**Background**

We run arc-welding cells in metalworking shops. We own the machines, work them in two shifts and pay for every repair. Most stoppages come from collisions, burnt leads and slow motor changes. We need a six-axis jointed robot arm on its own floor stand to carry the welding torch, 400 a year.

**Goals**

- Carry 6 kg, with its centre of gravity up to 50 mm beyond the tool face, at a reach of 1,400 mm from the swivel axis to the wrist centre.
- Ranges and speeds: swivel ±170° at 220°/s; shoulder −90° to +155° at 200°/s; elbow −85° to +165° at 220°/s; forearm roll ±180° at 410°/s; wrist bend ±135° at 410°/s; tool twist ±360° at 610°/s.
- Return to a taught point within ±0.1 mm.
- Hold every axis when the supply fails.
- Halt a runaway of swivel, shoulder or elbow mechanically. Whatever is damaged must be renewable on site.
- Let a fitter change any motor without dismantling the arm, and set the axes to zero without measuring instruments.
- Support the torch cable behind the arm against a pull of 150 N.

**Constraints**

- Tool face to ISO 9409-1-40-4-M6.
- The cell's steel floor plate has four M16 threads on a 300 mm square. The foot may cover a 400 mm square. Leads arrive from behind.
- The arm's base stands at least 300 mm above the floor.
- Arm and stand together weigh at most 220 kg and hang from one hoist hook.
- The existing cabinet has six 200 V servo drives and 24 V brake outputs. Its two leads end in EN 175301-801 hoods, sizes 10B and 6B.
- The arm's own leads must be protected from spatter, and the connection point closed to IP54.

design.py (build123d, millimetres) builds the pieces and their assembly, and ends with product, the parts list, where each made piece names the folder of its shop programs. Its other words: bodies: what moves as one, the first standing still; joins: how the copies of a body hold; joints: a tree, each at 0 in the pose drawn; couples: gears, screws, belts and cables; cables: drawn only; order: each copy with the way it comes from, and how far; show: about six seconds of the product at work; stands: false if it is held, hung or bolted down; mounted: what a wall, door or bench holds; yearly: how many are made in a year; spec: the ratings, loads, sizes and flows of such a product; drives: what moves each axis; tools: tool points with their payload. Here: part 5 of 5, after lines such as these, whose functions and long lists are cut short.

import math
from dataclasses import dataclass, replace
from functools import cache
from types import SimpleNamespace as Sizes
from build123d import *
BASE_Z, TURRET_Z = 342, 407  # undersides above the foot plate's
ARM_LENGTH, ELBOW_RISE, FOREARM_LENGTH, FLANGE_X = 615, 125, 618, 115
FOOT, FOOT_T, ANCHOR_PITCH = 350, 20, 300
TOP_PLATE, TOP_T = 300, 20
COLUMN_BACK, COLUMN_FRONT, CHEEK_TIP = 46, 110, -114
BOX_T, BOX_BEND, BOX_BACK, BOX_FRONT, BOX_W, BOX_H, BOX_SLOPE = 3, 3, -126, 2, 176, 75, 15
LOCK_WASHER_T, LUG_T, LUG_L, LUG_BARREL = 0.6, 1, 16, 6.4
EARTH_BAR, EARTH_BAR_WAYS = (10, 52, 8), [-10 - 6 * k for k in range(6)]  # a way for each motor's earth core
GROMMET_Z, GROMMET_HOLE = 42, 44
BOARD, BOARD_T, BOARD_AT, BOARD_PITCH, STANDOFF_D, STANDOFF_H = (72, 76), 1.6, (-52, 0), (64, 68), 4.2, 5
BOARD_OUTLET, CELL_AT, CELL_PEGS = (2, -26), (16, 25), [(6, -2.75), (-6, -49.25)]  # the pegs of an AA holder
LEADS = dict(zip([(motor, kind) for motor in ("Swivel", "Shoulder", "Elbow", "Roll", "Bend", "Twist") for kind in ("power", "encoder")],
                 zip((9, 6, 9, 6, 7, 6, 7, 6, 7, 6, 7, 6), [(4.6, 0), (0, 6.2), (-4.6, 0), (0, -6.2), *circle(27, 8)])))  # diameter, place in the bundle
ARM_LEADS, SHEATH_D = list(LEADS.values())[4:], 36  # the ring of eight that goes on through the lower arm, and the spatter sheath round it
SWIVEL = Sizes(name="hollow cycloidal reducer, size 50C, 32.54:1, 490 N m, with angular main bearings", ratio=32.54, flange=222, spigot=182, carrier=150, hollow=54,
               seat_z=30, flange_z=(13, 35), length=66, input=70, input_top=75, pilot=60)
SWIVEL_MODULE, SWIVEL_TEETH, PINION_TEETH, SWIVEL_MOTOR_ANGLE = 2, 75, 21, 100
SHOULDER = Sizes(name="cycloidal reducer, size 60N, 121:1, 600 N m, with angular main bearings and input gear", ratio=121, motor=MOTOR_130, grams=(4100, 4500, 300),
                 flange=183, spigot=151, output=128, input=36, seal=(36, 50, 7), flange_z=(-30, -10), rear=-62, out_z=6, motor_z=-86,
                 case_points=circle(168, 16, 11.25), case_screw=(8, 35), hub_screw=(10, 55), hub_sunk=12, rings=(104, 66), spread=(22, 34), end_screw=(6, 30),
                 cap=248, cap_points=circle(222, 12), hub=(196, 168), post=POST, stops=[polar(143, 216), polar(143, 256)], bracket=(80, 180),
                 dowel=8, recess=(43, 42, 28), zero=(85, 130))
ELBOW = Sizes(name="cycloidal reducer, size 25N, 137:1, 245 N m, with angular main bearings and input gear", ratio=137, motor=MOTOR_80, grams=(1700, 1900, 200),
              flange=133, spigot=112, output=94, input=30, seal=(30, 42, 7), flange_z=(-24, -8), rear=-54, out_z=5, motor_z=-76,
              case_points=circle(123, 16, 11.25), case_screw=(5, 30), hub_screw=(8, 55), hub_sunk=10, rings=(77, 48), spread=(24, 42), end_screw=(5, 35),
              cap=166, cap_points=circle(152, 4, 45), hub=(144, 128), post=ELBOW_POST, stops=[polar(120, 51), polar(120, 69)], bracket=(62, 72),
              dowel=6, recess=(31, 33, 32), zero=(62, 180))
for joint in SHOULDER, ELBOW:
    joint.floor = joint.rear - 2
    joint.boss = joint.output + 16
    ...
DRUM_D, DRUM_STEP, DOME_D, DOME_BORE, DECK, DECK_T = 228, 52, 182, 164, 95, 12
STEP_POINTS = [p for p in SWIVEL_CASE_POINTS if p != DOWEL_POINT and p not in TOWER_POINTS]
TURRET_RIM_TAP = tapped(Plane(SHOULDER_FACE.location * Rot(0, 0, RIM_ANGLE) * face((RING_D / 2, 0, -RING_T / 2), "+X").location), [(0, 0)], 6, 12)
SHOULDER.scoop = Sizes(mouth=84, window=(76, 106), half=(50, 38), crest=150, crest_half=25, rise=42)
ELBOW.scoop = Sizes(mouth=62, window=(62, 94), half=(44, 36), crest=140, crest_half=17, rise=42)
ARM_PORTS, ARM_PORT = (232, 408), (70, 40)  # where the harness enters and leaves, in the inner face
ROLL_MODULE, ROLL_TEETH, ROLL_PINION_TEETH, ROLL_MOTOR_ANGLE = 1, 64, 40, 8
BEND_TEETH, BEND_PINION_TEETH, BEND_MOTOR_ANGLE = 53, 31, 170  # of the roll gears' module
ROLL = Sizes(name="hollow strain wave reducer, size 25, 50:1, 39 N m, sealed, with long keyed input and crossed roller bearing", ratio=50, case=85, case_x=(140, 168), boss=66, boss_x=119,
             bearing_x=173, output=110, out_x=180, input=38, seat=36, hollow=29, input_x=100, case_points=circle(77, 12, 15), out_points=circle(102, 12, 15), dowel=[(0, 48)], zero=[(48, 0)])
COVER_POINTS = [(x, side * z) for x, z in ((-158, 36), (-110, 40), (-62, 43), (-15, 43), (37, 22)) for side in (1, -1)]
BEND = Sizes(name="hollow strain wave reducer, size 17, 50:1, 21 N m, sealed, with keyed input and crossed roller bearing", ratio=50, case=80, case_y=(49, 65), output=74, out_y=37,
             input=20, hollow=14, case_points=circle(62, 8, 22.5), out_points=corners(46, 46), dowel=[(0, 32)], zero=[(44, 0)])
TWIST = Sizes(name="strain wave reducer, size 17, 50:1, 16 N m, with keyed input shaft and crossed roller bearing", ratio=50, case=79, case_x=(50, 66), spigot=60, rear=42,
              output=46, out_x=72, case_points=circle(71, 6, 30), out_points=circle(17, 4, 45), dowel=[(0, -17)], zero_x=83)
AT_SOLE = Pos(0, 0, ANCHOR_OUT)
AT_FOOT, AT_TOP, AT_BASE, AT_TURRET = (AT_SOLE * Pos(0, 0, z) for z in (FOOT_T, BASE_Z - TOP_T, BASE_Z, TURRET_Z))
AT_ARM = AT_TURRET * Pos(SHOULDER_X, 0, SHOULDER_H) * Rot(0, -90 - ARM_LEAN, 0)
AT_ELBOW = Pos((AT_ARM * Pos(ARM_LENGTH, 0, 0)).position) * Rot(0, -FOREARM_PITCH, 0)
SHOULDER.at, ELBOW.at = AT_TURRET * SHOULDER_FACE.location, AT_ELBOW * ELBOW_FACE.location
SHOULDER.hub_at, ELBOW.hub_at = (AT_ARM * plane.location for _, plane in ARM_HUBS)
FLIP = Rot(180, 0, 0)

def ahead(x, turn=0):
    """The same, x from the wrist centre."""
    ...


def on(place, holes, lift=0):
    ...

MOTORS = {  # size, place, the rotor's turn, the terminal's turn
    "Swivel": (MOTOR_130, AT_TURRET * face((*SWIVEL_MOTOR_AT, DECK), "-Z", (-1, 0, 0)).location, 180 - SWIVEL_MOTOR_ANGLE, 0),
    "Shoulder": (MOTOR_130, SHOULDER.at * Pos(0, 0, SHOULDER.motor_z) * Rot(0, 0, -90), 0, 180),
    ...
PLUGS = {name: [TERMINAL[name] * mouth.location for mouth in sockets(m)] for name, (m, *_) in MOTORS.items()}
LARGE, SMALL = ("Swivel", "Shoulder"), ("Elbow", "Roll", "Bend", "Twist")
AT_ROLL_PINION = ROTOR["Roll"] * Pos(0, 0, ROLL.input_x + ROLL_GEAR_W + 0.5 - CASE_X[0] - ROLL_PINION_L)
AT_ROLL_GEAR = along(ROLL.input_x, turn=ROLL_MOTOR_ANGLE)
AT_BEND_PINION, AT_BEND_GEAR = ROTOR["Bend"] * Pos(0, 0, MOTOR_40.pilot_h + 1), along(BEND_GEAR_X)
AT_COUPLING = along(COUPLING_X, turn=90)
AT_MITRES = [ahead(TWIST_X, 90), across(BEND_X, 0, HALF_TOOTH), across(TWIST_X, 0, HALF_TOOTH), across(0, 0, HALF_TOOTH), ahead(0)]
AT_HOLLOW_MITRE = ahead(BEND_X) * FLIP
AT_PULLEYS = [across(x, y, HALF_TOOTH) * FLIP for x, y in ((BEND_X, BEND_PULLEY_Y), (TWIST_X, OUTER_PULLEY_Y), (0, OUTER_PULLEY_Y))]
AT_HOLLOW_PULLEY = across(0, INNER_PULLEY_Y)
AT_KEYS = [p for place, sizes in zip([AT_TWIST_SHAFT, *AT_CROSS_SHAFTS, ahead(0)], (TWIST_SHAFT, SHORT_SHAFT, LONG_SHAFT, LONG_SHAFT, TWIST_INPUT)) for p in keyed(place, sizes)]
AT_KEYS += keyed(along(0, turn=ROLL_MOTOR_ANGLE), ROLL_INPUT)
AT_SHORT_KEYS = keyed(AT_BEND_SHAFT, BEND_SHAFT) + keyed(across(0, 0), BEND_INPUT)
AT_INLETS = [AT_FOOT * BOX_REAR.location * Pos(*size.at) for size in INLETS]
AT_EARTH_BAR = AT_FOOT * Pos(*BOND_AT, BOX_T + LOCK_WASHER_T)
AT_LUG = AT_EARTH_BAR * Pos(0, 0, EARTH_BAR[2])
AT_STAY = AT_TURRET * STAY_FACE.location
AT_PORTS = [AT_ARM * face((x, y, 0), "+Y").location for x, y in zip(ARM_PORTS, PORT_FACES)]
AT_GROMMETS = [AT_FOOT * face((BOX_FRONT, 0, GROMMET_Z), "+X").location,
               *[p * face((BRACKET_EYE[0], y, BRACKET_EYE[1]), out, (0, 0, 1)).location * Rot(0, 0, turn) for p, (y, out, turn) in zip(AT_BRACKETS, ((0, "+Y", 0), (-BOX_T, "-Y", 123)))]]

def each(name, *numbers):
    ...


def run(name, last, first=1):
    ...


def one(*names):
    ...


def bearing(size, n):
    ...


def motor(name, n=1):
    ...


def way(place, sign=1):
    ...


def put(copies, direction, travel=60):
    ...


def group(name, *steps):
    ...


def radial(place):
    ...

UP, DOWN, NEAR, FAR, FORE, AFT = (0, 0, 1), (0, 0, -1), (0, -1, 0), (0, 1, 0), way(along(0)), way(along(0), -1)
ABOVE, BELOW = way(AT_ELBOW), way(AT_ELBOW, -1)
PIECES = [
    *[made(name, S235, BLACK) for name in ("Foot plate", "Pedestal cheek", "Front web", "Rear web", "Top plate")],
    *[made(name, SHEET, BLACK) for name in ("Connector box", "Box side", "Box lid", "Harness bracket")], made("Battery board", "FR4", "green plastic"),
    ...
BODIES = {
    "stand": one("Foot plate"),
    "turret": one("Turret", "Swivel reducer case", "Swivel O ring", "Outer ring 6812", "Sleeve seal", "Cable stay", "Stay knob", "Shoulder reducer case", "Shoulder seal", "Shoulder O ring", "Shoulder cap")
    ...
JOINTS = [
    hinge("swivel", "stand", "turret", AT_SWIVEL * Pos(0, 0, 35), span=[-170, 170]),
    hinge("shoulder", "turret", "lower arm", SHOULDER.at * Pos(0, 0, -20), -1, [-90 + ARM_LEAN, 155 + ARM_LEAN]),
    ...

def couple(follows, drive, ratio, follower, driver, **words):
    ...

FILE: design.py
# A turn of the roll also turns the shafts of bend and twist once, and their motors with them, and the bend that of the twist; the controller adds these turns
COUPLES = [
    couple("centre gear", "swivel", -SWIVEL.ratio, "Swivel reducer input-1", "Swivel reducer carrier-1", unit=True),
    couple("swivel rotor", "centre gear", -SWIVEL_TEETH / PINION_TEETH, "Swivel pinion-1", "Centre gear-1"),
    couple("shoulder rotor", "shoulder", SHOULDER.ratio, "Shoulder reducer input-1", "Shoulder reducer output-1", unit=True),
    couple("elbow rotor", "elbow", -ELBOW.ratio, "Elbow reducer input-1", "Elbow reducer output-1", unit=True),
    couple("roll generator", "roll", -ROLL.ratio, "Roll reducer input-1", "Roll reducer output-1", unit=True),
    couple("roll rotor", "roll generator", -ROLL_TEETH / ROLL_PINION_TEETH, "Roll pinion-1", "Roll gear-1"),
    couple("bend generator", "bend", -BEND.ratio, "Bend reducer input-1", "Bend reducer output-1", unit=True),
    couple("bend cross shaft", "bend generator", None, "Pulley-1", "Hollow pulley-1", belt="Bend belt-1"),
    couple("bend shaft", "bend cross shaft", -1, "Hollow mitre gear-1", "Mitre gear-2"),
    couple("bend rotor", "bend shaft", -BEND_TEETH / BEND_PINION_TEETH, "Bend pinion-1", "Bend gear-1"),
    couple("twist generator", "twist", -TWIST.ratio, "Twist reducer input-1", "Twist reducer output-1", unit=True),
    couple("twist through shaft", "twist generator", -1, "Mitre gear-4", "Mitre gear-5"),
    couple("twist cross shaft", "twist through shaft", None, "Pulley-2", "Pulley-3", belt="Twist belt-1"),
    couple("twist rotor", "twist cross shaft", -1, "Mitre gear-1", "Mitre gear-3"),
    couple("bend idler", "bend cross shaft", None, "Outer ring 63802-1", "Pulley-1", belt="Bend belt-1", crossed=True),
    couple("twist idler", "twist cross shaft", None, "Outer ring 63802-2", "Pulley-2", belt="Twist belt-1", crossed=True)]

SLIDES = None  # in place of a seat: that ring is a slip fit
SEATS_688 = [("Bearing cartridge-1", "Short cross shaft-1")] * 2 + [("Bearing cartridge-2", "Long cross shaft-1")] * 2 + [
    ("Bearing bush-1", "Long cross shaft-2"), ("Hollow pulley-1", "Long cross shaft-2"), (SLIDES, "Twist shaft-1"), (SLIDES, "Twist shaft-1")]
SEATS = {"688": SEATS_688, "6804": [(SLIDES, "Bend shaft-1"), ("Bearing ring-1", "Bend shaft-1")], "6812": [(SLIDES, "Centre gear-1")]}
JOINS = [
    *[[cheek_copy, other, "weld"] for cheek_copy in run("Pedestal cheek", 2) for other in one("Foot plate", "Top plate", "Front web", "Rear web")],  # MAG fillets
    *[[web, other, "weld"] for web in one("Front web", "Rear web") for other in one("Foot plate", "Top plate")],
    *[[copy, "Connector box-1", "weld"] for copy in run("Box side", 2)],  # tight all round
    ["Lid gasket-1", "Box lid-1", "glue"],
    *[[f"{side} ring {size}-{n}", seat, "press"] for size, seats in SEATS.items() for n, pair in enumerate(seats, 1) for side, seat in zip(("Outer", "Inner"), pair) if seat],
    *[[f"Inner ring 63802-{n}", f"Eccentric-{n}", "press"] for n in (1, 2)],
    *[[copy, "Lower arm-1", "press"] for copy in run("Arm grommet", 2)],  # their lips hold them
    *[[copy, "Connector box-1", "press"] for copy in run("Standoff", 4)],
    *[[f"Grommet-{n}", sheet, "press"] for n, sheet in enumerate(one("Connector box") + run("Harness bracket", 2), 1)],  # they are held by their grooves
    *[[f"{kind} stop post-{n}", other, "press"] for kind, numbers, casting in (("Swivel", (1,), "Turret-1"), ("Arm", (1, 2), "Turret-1"), ("Elbow", (1, 2), "Elbow housing-1"))
      for n in numbers for other in (casting, f"{kind} stop buffer-{n}")],
    *[["Elbow stop post-3", other, "press"] for other in one("Lower arm", "Fold stop buffer")],
    *[[f"Shaft seal-{n}", seat, "press"] for n, seat in enumerate(run("Bearing cartridge", 2) + one("Bearing bush"), 1)],
    *[[copy, seat, "press"] for copy, seat in (("Dowel 8-1", "Top plate-1"), ("Dowel 8-2", "Top plate-1"), ("Dowel 8-3", "Swivel reducer case-1"), ("Dowel 6-1", "Elbow housing-1"), ("Dowel 6-2", "Elbow housing-1"),
                                               ("Dowel 8-4", "Shoulder reducer output-1"), ("Dowel 6-3", "Elbow reducer output-1"), ("Dowel 4-3", "Roll reducer output-1"), ("Dowel 4-4", "Forearm tube-1"),
                                               ("Diamond pin-1", "Tilting body-1"), ("Dowel 4-1", "Forearm tube-1"), ("Dowel 4-2", "Tool flange-1"), ("Sleeve seal-1", "Turret-1"), ("Shoulder seal-1", "Turret-1"),
                                               ("Elbow seal-1", "Elbow housing-1"), ("Flange seal-1", "Wrist nose-1"), ("Bend shaft seal-1", "Forearm collar-1"), ("Bend shaft seal-2", "Bearing ring-1"),
                                               ("Rear twist seal-1", "Bend shaft-1"), ("Front twist seal-1", "Hollow mitre gear-1"), ("Centring ring-1", "Wrist motor stator-1"))],
    *[[f"{kind} lever-1", other, "clamp"] for kind, housing in (("Wide inlet", "Power inlet-1"), ("Inlet", "Signal inlet-1")) for other in (housing, f"{kind} hood-1")]]


def cycloidal_steps(name, joint, caps, stops):
    """Seal, reducer and cap go into a housing from the lower arm's side."""
    return [put(f"{name} seal-1", NEAR, 100), put(f"@{name} reducer", NEAR, 100), put(run(f"{name} case screw", len(joint.case_points)), NEAR), put(f"{name} cap-1", NEAR), put(caps, NEAR),
            *stop_steps(stops, NEAR, 1, 2)]


def cycloidal_group(name, pin):
    """Its dowel is pressed in on the bench, with the anvil under the output."""
    return group(f"{name} reducer", one(f"{name} reducer case", f"{name} reducer output", f"{name} reducer input"), put(pin, NEAR, 20), put(f"{name} O ring-1", FAR, 40), put(f"{name} hub O ring-1", NEAR, 20))


def stop_steps(kind, direction, *numbers):
    return [put(each(f"{kind} stop {part}", *numbers), direction, 40) for part in ("post", "buffer")]


def bracket_steps(n):
    return [group(f"bracket {n}", each("Harness bracket", n), put(f"Grommet-{n + 1}", way(AT_GROMMETS[n]), 20)), put(f"@bracket {n}", UP if n == 1 else FAR, 120), put(each("Bracket screw", 2 * n - 1, 2 * n), FAR, 200)]


def idler_steps(n, screw):
    return [group(f"idler {n}", each("Eccentric", n), put(bearing("63802", n), FAR, 10)), put(f"@idler {n}", FAR, 30), put(f"Idler washer-{n}", FAR, 20), put(f"{screw} idler screw-1", FAR, 40)]


def grub_step(n, place):
    return put(f"Set screw-{n}", radial(place), 14)


def hub_steps(hub, direction, travel, key, screw, place):
    """The key is laid into its shaft, the hub slides over it, and the set screw is tightened."""
    kind, n = key
    return [put(f"{kind}-{n}", way((AT_KEYS if kind == "Key" else AT_SHORT_KEYS)[n - 1]), 5), put(hub, direction, travel), grub_step(screw, place)]


def seal_steps(n):
    return [put(f"Shaft seal-{n}", NEAR, 20), put(f"Bore O ring-{n}", NEAR, 30)]


def plug_steps(names, kind, socket=0):
    return [put(f"{kind} plug-{n}", way(PLUGS[name][socket]), 10) for n, name in enumerate(names, 1)]


INLET_WAY, STAY_WAY, UNDER_THE_TOP = way(AT_INLETS[0]), way(AT_STAY), [[0, 0, 110], [-220, 0, 0]]
ORDER = [
    # pedestal and connector box
    {"put": ["Foot plate-1"]}, put("Front web-1", UP), put(run("Pedestal cheek", 2), UP, 320), put("Rear web-1", (-1, 0, 0), 200), put("Top plate-1", UP), put(each("Dowel 8", 1, 2), UP),
    put(run("Anchor washer", 4), UP, 20), put(run("Anchor screw", 4), UP),
    group("box", ["Connector box-1"], put("Box side-1", NEAR, 20), put("Box side-2", FAR, 20),
          put(run("Standoff", 4), DOWN, 20), put("Grommet-1", (1, 0, 0), 20), put(one("Power inlet", "Signal inlet"), INLET_WAY, 20), put(run("Inlet screw", 8), INLET_WAY, 20),
          {"put": run("Inlet nut", 8), "path": [-INLET_WAY * 10, AT_INLETS[0].y_axis.direction * 70]},
          put("Battery board-1", UP, 80), put(run("Board screw", 4), UP, 20)),
    put("@box", (-1, 0, 0), 200), *[{"put": copies, "path": UNDER_THE_TOP} for copies in (run("Box screw", 4), *map(each, ("Earth lock washer", "Earth bar", "Earth lug", "Bonding screw")))],
    put("Earth nut-1", UP, 20), put("Earth screw-1", UP),
    # axis 1
    group("base", ["Base-1"], put("Carrier O ring-1", UP), group("swivel reducer", one("Swivel reducer carrier", "Swivel reducer case", "Swivel reducer input"), put("Dowel 8-3", UP, 20)),
          put("@swivel reducer", UP), put(run("Carrier screw", 9), DOWN),
          put("Swivel O ring-1", UP), group("sleeve", ["Cable sleeve-1"], put("Sleeve O ring-1", UP, 160)), put("@sleeve", DOWN, 180),
          put(run("Sleeve screw", 4), DOWN, 30), put("Drain tube-1", DOWN, 30), put("Drain plug-1", DOWN, 20)),
    put("@base", UP, 120), put(run("Base screw", 4), UP), put("Centre gear-1", UP, 80), put(run("Centre gear screw", 6), UP), put(bearing("6812", 1), UP),
    group("turret", ["Turret-1"], *stop_steps("Swivel", DOWN, 1), put("Rim screw-1", way(on(AT_TURRET, TURRET_RIM_TAP)[0]), 20)),
    put("@turret", UP, 160), put(run("Tower sealing washer", 2), UP, 90), put(run("Turret screw", len(STEP_POINTS)) + run("Tower screw", 2), UP, 90), put("Sleeve seal-1", UP, 30),
    put("Grease plug-1", UP, 20), put(each("Grease plug", 7, 8), FAR, 20),
    group("swivel motor", motor("Large"), put("Motor O ring-1", DOWN, 70), put("Swivel pinion-1", DOWN), put("Pinion washer-1", DOWN, 20), put("Pinion screw-1", DOWN, 30)),
    put("@swivel motor", UP, 80), put(run("Large motor screw", 4), UP, 30),
    put("Cable stay-1", STAY_WAY, 20), put("Stay knob-1", -STAY_WAY, 10), put(run("Stay screw", 3), STAY_WAY, 20),
    # axis 2
    cycloidal_group("Shoulder", "Dowel 8-4"), *cycloidal_steps("Shoulder", SHOULDER, run("Cap screw", 12), "Arm"), *bracket_steps(1),
    group("shoulder motor", motor("Large", 2), put("Motor O ring-2", NEAR, 70)), put("@shoulder motor", FAR, 80), put(run("Large motor screw", 8, 5), FAR, 30), put("Shoulder sealing washer-1", NEAR), put("Shoulder input screw-1", NEAR),
    group("lower arm", ["Lower arm-1"], put("Elbow stop post-3", FAR, 40), put("Fold stop buffer-1", FAR, 40)),
    put("@lower arm", NEAR), put(run("Shoulder hub screw", 12), NEAR, 80), put("Grease plug-2", NEAR, 20), put(run("Arm grommet", 2), FAR, 20),
    # axis 3
    group("elbow", ["Elbow housing-1"], cycloidal_group("Elbow", "Dowel 6-3"), *cycloidal_steps("Elbow", ELBOW, run("Cap screw", 16, 13), "Elbow"), put(each("Grease plug", 4, 9), FAR, 20), *bracket_steps(2),
          put(motor("Elbow"), FAR), put(run("Elbow motor screw", 4), FAR, 30), put("Elbow sealing washer-1", NEAR), put("Elbow input screw-1", NEAR), put(run("Dowel 6", 2), FORE, 20)),
    put("@elbow", FAR), put(run("Elbow hub screw", 12), NEAR, 80), put("Grease plug-3", NEAR, 20),
    # the forearm, on the bench
    group("forearm", ["Roll housing-1"],
          group("roll reducer", one("Roll reducer case", "Roll reducer output", "Roll reducer input"), put("Key-10", way(AT_KEYS[9]), 5), put("Roll gear-1", AFT, 30), put("Gear set screw-2", radial(AT_ROLL_GEAR), 14),
                put("Roll O ring-1", AFT, 70), put("Collar O ring-1", FORE, 20), put("Dowel 4-3", FORE, 20),
                group("collar", ["Forearm collar-1"], put("Bend shaft seal-1", AFT, 30)), put("@collar", FORE, 30), put(run("Collar screw", len(ROLL.out_points)), AFT, 40)),
          put("@roll reducer", FORE, 80), put(run("Roll case screw", len(ROLL.case_points)), AFT, 50),
          put("Wave spring-1", FORE, 40), group("tube", ["Forearm tube-1"], put("Dowel 4-4", AFT, 20), put("Dowel 4-1", FORE, 20)), put("@tube", FORE, 20), put(run("Tube screw", 8), FORE, 30),
          group("bend shaft", ["Bend shaft-1"], put("Rear twist seal-1", AFT, 10), put(bearing("6804", 1), AFT, 120), put(bearing("6804", 2), FORE, 40), put("Bearing ring-1", FORE, 40), put("Bend shaft seal-2", FORE, 30),
                group("hollow mitre", ["Hollow mitre gear-1"], put("Front twist seal-1", AFT, 20)), *hub_steps("@hollow mitre", FORE, 20, ("Short key", 2), 11, AT_HOLLOW_MITRE)),
          put("@bend shaft", FORE, 380), *hub_steps("Bend gear-1", AFT, 20, ("Short key", 1), 10, AT_BEND_GEAR),
          group("twist shaft", ["Twist shaft-1"], *hub_steps("Mitre gear-1", FORE, 30, ("Key", 2), 1, AT_MITRES[0]), put(bearing("688", 8), FORE, 10)),
          put("@twist shaft", FORE, 420), put(bearing("688", 7), AFT, 30), *hub_steps("Coupling-1", AFT, 30, ("Key", 1), 13, AT_COUPLING),
          group("wrist housing", ["Wrist housing-1"], put("End shim-1", AFT, 110)), put("@wrist housing", FORE, 100), put(run("Wrist screw", 4), FORE, 110),
          put("Grease plug-5", ABOVE, 20), put("Outlet plug-1", BELOW, 20),
          group("bend cartridge", ["Bearing cartridge-1"], put("Cartridge shim-1", NEAR, 50), *seal_steps(1), put(bearing("688", 1), NEAR, 10), put(bearing("688", 2), FAR, 10), put("Short cross shaft-1", FAR, 80),
                *hub_steps("Mitre gear-2", NEAR, 20, ("Key", 3), 2, AT_MITRES[1])),
          group("twist cartridge", ["Bearing cartridge-2"], put("Cartridge shim-2", NEAR, 50), *seal_steps(2), put(bearing("688", 3), NEAR, 10), put(bearing("688", 4), FAR, 10), put("Long cross shaft-1", FAR, 80),
                *hub_steps("Mitre gear-3", NEAR, 20, ("Key", 5), 3, AT_MITRES[2])),
          put("@bend cartridge", FAR, 90), put("@twist cartridge", FAR, 90), put(run("Cartridge screw", 4), FAR),
          group("wrist", ["Tilting body-1"], put("Grease plug-6", BELOW, 20), put("Outlet plug-2", AFT, 20), put("Bush shim-1", FAR, 20), put("Diamond pin-1", FAR, 20),
                group("through shaft", ["Bearing bush-1"], *seal_steps(3), put(bearing("688", 5), NEAR, 10), put("Long cross shaft-2", FAR, 40), *hub_steps("Mitre gear-4", NEAR, 20, ("Key", 7), 4, AT_MITRES[3])),
                put("@through shaft", FAR, 50), put(run("Bush screw", 3), FAR, 30),
                group("twist reducer", one("Twist reducer case", "Twist reducer output", "Twist reducer input"), put("Mitre shim-1", AFT, 20), *hub_steps("Mitre gear-5", AFT, 20, ("Key", 9), 5, AT_MITRES[4])),
                put("@twist reducer", FORE, 80), group("nose", ["Wrist nose-1"], put("Flange seal-1", AFT, 20)), put("@nose", FORE, 20), put(run("Nose screw", 6), FORE, 40),
                group("flange", ["Tool flange-1"], put("Dowel 4-2", AFT, 20)), put("@flange", FORE, 30), put(run("Flange screw", 4), FORE),
                put(one("Bend reducer case", "Bend reducer output", "Bend reducer input"), FAR, 80), put(run("Tilt screw", 4), NEAR, 100),
                *hub_steps("Hollow pulley-1", FAR, 50, ("Short key", 3), 9, AT_HOLLOW_PULLEY), put(bearing("688", 6), FAR, 40)),
          put("@wrist", NEAR, 120), put(run("Bend case screw", 8), FAR, 30), put("Long belt guide-1", FAR, 40), put("Bend belt-1", FAR, 40),
          *hub_steps("Pulley-1", FAR, 30, ("Key", 4), 6, AT_PULLEYS[0]), *idler_steps(1, "Short"),
          put("Spacer-1", FAR, 50), put(run("Belt guide", 2), FAR, 30), put("Twist belt-1", FAR, 30),
          *hub_steps("Pulley-2", FAR, 30, ("Key", 6), 7, AT_PULLEYS[1]), *hub_steps("Pulley-3", FAR, 30, ("Key", 8), 8, AT_PULLEYS[2]), put("Idler post-1", FAR, 30), *idler_steps(2, "Long"),
          put("Wrist cover-1", FAR, 30), put(run("Cover screw", len(COVER_POINTS)), FAR, 40)),
    put("Case O ring-1", FORE, 20), put("@forearm", FORE, 70), put(run("Roll housing screw", 6), FORE, 120),
    # the motors of axes 4 to 6, the plugs and the lid
    group("bend motor", motor("Wrist"), put("Centring ring-1", FORE, 40), put("Bend motor O ring-1", FORE, 40),
          put("Bend pinion-1", FORE, 40), put("Bend pinion washer-1", FORE, 20), put("Bend pinion screw-1", FORE, 30)),
    put("@bend motor", AFT, 50), put(run("Bend motor screw", 4), AFT, 20),
    group("roll motor", motor("Roll"), put("Roll motor O ring-1", FORE, 40), put("Roll pinion-1", FORE, 40), put("Gear set screw-1", radial(AT_ROLL_PINION), 14)),
    put("@roll motor", AFT, 50), put(run("Roll motor screw", 4), AFT, 20),
    put("Wrist motor O ring-1", AFT, 30), put("Motor mount-1", AFT, 30), put("Wrist motor O ring-2", AFT, 10), put(motor("Wrist", 2), AFT, 30), put(run("Twist motor screw", 4), AFT, 50),
    grub_step(12, AT_COUPLING), put("Outlet screw-1", ABOVE, 20),
    *plug_steps(LARGE + SMALL[:1], "Encoder", 1), *plug_steps(SMALL[1:], "Small encoder", 1), *plug_steps(LARGE, "Large"), *plug_steps(SMALL[:1], "Elbow"), *plug_steps(SMALL[1:], "Small"),
    group("lid", ["Box lid-1"], put("Lid gasket-1", DOWN, 80)), {"put": ["@lid"], "path": UNDER_THE_TOP}, {"put": run("Box screw", 8, 5), "path": UNDER_THE_TOP},
    put(one("Wide inlet hood", "Inlet hood"), INLET_WAY, 20), put(one("Wide inlet lever", "Inlet lever"), AT_INLETS[0].y_axis.direction, 40)]


def station(body, frame, point, heading):
    """A place of the harness, with z along it."""
    return body, frame * Plane(point, z_dir=heading).location


def bundled(stations):
    """Turns each station so that the bundle runs on without a twist; in a grommet of the arm, by the least that lays its leads into their holes."""
    planes = [Plane(stations[0][1])]
    for _, place, *gripped in stations[1:]:
        last, heading, own = planes[-1], way(place), Plane(place)
        half = last.z_dir + heading
        x = last.x_dir - half * (2 * last.x_dir.dot(heading) / half.dot(half))
        planes.append(Plane(place.position, max((own.x_dir, own.y_dir, -own.x_dir, -own.y_dir), key=x.dot) if gripped else x, heading))
    return [(body, plane) for (body, *_), plane in zip(stations, planes)]


AHEAD, BACK = (1, 0, 0), (-1, 0, 0)
CHANNEL_X, SWEEP = (COLUMN_BACK + COLUMN_FRONT) / 2, 39
TRUNK = bundled([
    ("stand", AT_GROMMETS[0]),
    *[station("stand", AT_SOLE, (x, 0, z), heading) for x, z, heading in (
        (SWEEP, FOOT_T + GROMMET_Z, AHEAD), (CHANNEL_X, FOOT_T + GROMMET_Z + SWEEP, UP), (CHANNEL_X, BASE_Z - TOP_T - 2 * SWEEP, UP), (SWEEP, BASE_Z - TOP_T - SWEEP, BACK), (0, BASE_Z - TOP_T, UP))],
    station("turret", AT_TURRET, (0, 0, DECK + 12), UP), ("turret", AT_GROMMETS[1] * Pos(0, 0, -10)), ("turret", AT_GROMMETS[1] * Pos(0, 0, 6)),
    # The shoulder's loop is 630 long between its grips, and needs 570 at the end of its range. It stands over the swivel motor, and only its end goes with the arm.
    *[station("turret", AT_TURRET, point, heading) for point, heading in (((34, 50, 316), FAR), ((34, 140, 316), FAR), ((38, 200, 376), UP), ((62, 130, 437), NEAR))],
    station("lower arm", AT_ARM, (ARM_PORTS[0], -85, 0), NEAR), ("lower arm", AT_PORTS[0] * FLIP, "gripped"),
    *[station("lower arm", AT_ARM, point, AHEAD) for point in ((ARM_PORTS[0] + 42, -166, 0), (ARM_PORTS[1] - 42, -144, 0))],
    ("lower arm", AT_PORTS[1] * Pos(0, 0, -2), "gripped"), station("lower arm", AT_ARM, (ARM_PORTS[1], -65, 0), FAR),
    # The elbow's is 570, and needs 500. It hangs under the elbow motor, 60 clear of the folded forearm.
    *[station("elbow", AT_ELBOW, point, heading) for point, heading in (((48, 150, -211), FAR), ((4, 198, -164), (-0.7, 0, 0.7)), ((-32, 150, -126), NEAR), ((-34, 72, -118), NEAR))],
    ("elbow", AT_GROMMETS[2] * Pos(0, 0, -4), "gripped"), ("elbow", AT_GROMMETS[2] * Pos(0, 0, 4))])
# Silicone-coated glass cloth, tied on at both ends, keeps spatter and edges off the bundle, from the connector box to the first bracket and on both loops.
# It is slit at the first bracket, where four leads leave. Each lead has a thin sheath of its own from its bracket to its motor.
SHEATHS = [
    [("stand", Plane(AT_GROMMETS[0] * Pos(0, 0, 4))), *TRUNK[1:8]],
    [*TRUNK[8:14], ("lower arm", Plane(AT_PORTS[0] * Pos(0, 0, 8) * FLIP))],
    [("lower arm", Plane(AT_PORTS[1] * Pos(0, 0, 8))), *TRUNK[18:23], ("elbow", Plane(AT_GROMMETS[2] * Pos(0, 0, -8)))]]
LEAD_SHEATH_T = 0.4

BRANCHES = {  # how far a motor's two leads stay in the trunk, and their way from there to its plugs
    "Swivel": (9, "turret", AT_TURRET, [((62, 56, 296), FAR), ((68, 160, 246), FAR), ((24, 205, 243), BACK), ((-64, 205, 243), BACK)]),
    "Shoulder": (9, "turret", AT_TURRET, [((60, 56, 296), FAR), ((62, 108, 235), DOWN), ((58, 110, 172), DOWN)]),
    "Elbow": (len(TRUNK), "elbow", AT_ELBOW, [((60, 52, -92), (0, 0.8, 0.6)), ((61, 84, -66), (0, 0.8, 0.6))]),
    "Roll": (len(TRUNK), "elbow", AT_ELBOW, [((66, 26, -46), UP), ((50, 96, 50), UP), ((38, 96, 92), UP)]),
    "Bend": (len(TRUNK), "elbow", AT_ELBOW, [((66, 42, -46), UP), ((62, 114, 60), UP), ((58, 114, 135), UP), ((56, 76, 170), NEAR), ((56, -8, 168), NEAR)]),
    "Twist": (len(TRUNK), "elbow", AT_ELBOW, [((66, 34, -46), UP), ((50, 116, 55), UP), ((30, 120, 132), UP), ((28, 82, 170), NEAR), ((28, 42, 168), NEAR)])}


def lead(motor_name, kind, pin):
    d, at = LEADS[motor_name, kind]
    count, body, frame, branch = BRANCHES[motor_name]
    index = kind == "encoder"
    size = MOTORS[motor_name][0].plugs[index]
    socket, plug = AT_INLETS[index] * Pos(*pin), PLUGS[motor_name][index] * Pos(0, 0, size.length)
    beside = [station(body, frame, point, heading)[1] for point, heading in branch]
    aside = Vector(4.5 if index else -4.5, 0, 0) if motor_name != "Swivel" else Vector(0, 0, 6 if index else -6)
    return {"d": d, "finish": "black rubber", "through": [
        ["stand", socket.position, way(socket, -1)], *[[on_body, plane.from_local_coords((*at, 0)), plane.z_dir] for on_body, plane in TRUNK[:count]],
        *[[body, p.position + aside, way(p)] for p in beside], [body, plug.position, way(plug, -1)]]}


# The cabinet is left out. It holds the controller, six drives and the safety relay, and its two leads end in the hoods.
# Rails: 200 V three-phase from each drive, by the power inlet, whose contacts, like the motors' plugs, bear the peaks:
#   axes 1 and 2, 12 A rated, 26 and 29 A peak, on 40 A contacts, 4 x 2.5 mm2 and 30 A plugs; axis 3, 4.4 and 13 A, on 16 A contacts, 4 x 1 mm2 and a 20 A plug;
#   axis 4, 1.6 and 4.9 A, on 16 A contacts, and axes 5 and 6, 1.6 and 5.8 A, on 10 A contacts, all on 4 x 0.75 mm2 and 10 A plugs. That is 18 of its 22 poles.
# Earth: a core as thick as the phases in each power lead, from its motor's case to the earth bar; the bar and a 4 mm2 lead from the power inlet lie under the bonding screw, on bare metal.
#   The outer earth screw takes the site's bond.
# 24 V, 4 A from the cabinet's brake supply, by 12 of the signal inlet's 50 poles: a relay output and a return for each brake (0.9 A on axes 1 and 2, 0.3 to 0.5 A on the others), then a pair in that motor's power lead.
# 5 V, 0.2 A from each drive to its encoder, with the serial pair, by 24 more of those poles and the shielded encoder lead.
# 3.6 V from the cell on the battery board keeps the encoders' turn counts: six pairs leave the board's 12-way plug, and each goes into its encoder lead behind the signal inlet.
# Each drive guards its motor against overload by its current limit and its model of the winding's heat; the two large ones also report their thermal protectors through their encoders.
# The two-channel stop buttons on pendant and cabinet open the drives' contactors and the brake supply, so that all six brakes close. The arm has no fan or limit switch.
CABLES = [lead(name, kind, (12 * (k % 3 - 1), 10 * (k // 3 - 0.5))) for k, name in enumerate(MOTORS) for kind in ("power", "encoder")]
CABLES.append({"d": 3, "finish": "black rubber", "through": [
    ["stand", (AT_FOOT * Pos(BOARD_AT[0] + BOARD_OUTLET[0] - 14, BOARD_OUTLET[1], BOX_T + STANDOFF_H + BOARD_T)).position, UP], ["stand", (AT_INLETS[1] * Pos(19, 0, 0)).position, INLET_WAY]]})
CABLES.append({"d": 4.2, "finish": "green rubber", "through": [
    ["stand", (AT_INLETS[0] * Pos(0, -13)).position, -INLET_WAY], ["stand", (AT_LUG * Pos(0, LUG_L, LUG_BARREL / 2)).position, NEAR]]})
CABLES += [{"d": 2.5, "finish": "green rubber", "through": [  # each leaves its power lead behind the inlet
    ["stand", power["through"][0][1], -INLET_WAY], ["stand", (AT_EARTH_BAR * Pos(0, v, EARTH_BAR[2])).position, DOWN]]} for power, v in zip(CABLES[:12:2], EARTH_BAR_WAYS)]
CABLES += [{"d": SHEATH_D, "finish": "black rubber", "through": [[body, plane.origin, plane.z_dir] for body, plane in loop]} for loop in SHEATHS]
CABLES += [{"d": cable["d"] + 2 * LEAD_SHEATH_T, "finish": "black rubber", "through": cable["through"][BRANCHES[name][0]:]} for cable, (name, _) in zip(CABLES, LEADS)]

product = {
    "name": "Six-axis welding robot, 6 kg, 1,400 mm, on its pedestal",
    "yearly": 400,
    "pieces": {name: words for piece in PIECES for name, words in piece.items()},
    "bodies": BODIES,
    "joins": JOINS,
    "joints": JOINTS,
    "couples": COUPLES,
    "drives": [  # the lesser of the reducer's rating and the motor's torque through the gearing, at 80 % for cycloidal units, 65 % for strain wave units and 95 % for each pair of gears and each belt
        {"joint": "swivel", "by": one("Large motor stator", "Large motor rotor"), "rated": 490, "peak": 1225, "speed": 220, "brake": True},
        {"joint": "shoulder", "by": each("Large motor stator", 2) + each("Large motor rotor", 2), "rated": 600, "peak": 1500, "speed": 200, "brake": True},
        {"joint": "elbow", "by": one("Elbow motor stator", "Elbow motor rotor"), "rated": 245, "peak": 612, "speed": 220, "brake": True},
        {"joint": "roll", "by": one("Roll motor stator", "Roll motor rotor"), "rated": 31, "peak": 94, "speed": 410, "brake": True},
        {"joint": "bend", "by": one("Wrist motor stator", "Wrist motor rotor"), "rated": 21, "peak": 44, "speed": 410, "brake": True, "with": "roll"},
        {"joint": "twist", "by": each("Wrist motor stator", 2) + each("Wrist motor rotor", 2), "rated": 13, "peak": 34, "speed": 610, "brake": True, "with": "roll"}],  # and with the bend
    "tools": [{"on": "Tool flange-1", "at": ahead(FLANGE_X).position, "payload_kg": 6}],
    "cables": CABLES,
    "order": ORDER,
    "show": [
        {"move": {"swivel": -45, "shoulder": 55, "elbow": 15, "bend": -45}, "seconds": 1.4},
        {"move": {"swivel": 10, "shoulder": 48, "elbow": 2, "roll": 35, "bend": -50, "twist": 90}, "seconds": 1.6, "steady": True},
        {"move": {"swivel": 60, "shoulder": 15, "elbow": 45, "roll": -150, "bend": 60, "twist": -280}, "seconds": 1.6},
        {"move": {"swivel": 0, "shoulder": 0, "elbow": 0, "roll": 0, "bend": 0, "twist": 0}, "seconds": 1.4}],
    "stands": False,
    "mounted": ["Foot plate-1", *run("Anchor screw", 4)],
    "spec": {"grams": 180000,
             "loads": [{"on": "Tool flange-1", "newtons": 180}, {"on": "Stay knob-1", "newtons": 150}, {"on": "Inlet hood-1", "newtons": 200}],  # the payload at 3 g, and hands
             "mates": [["Tool flange-1", "PCD 40"]]},
}
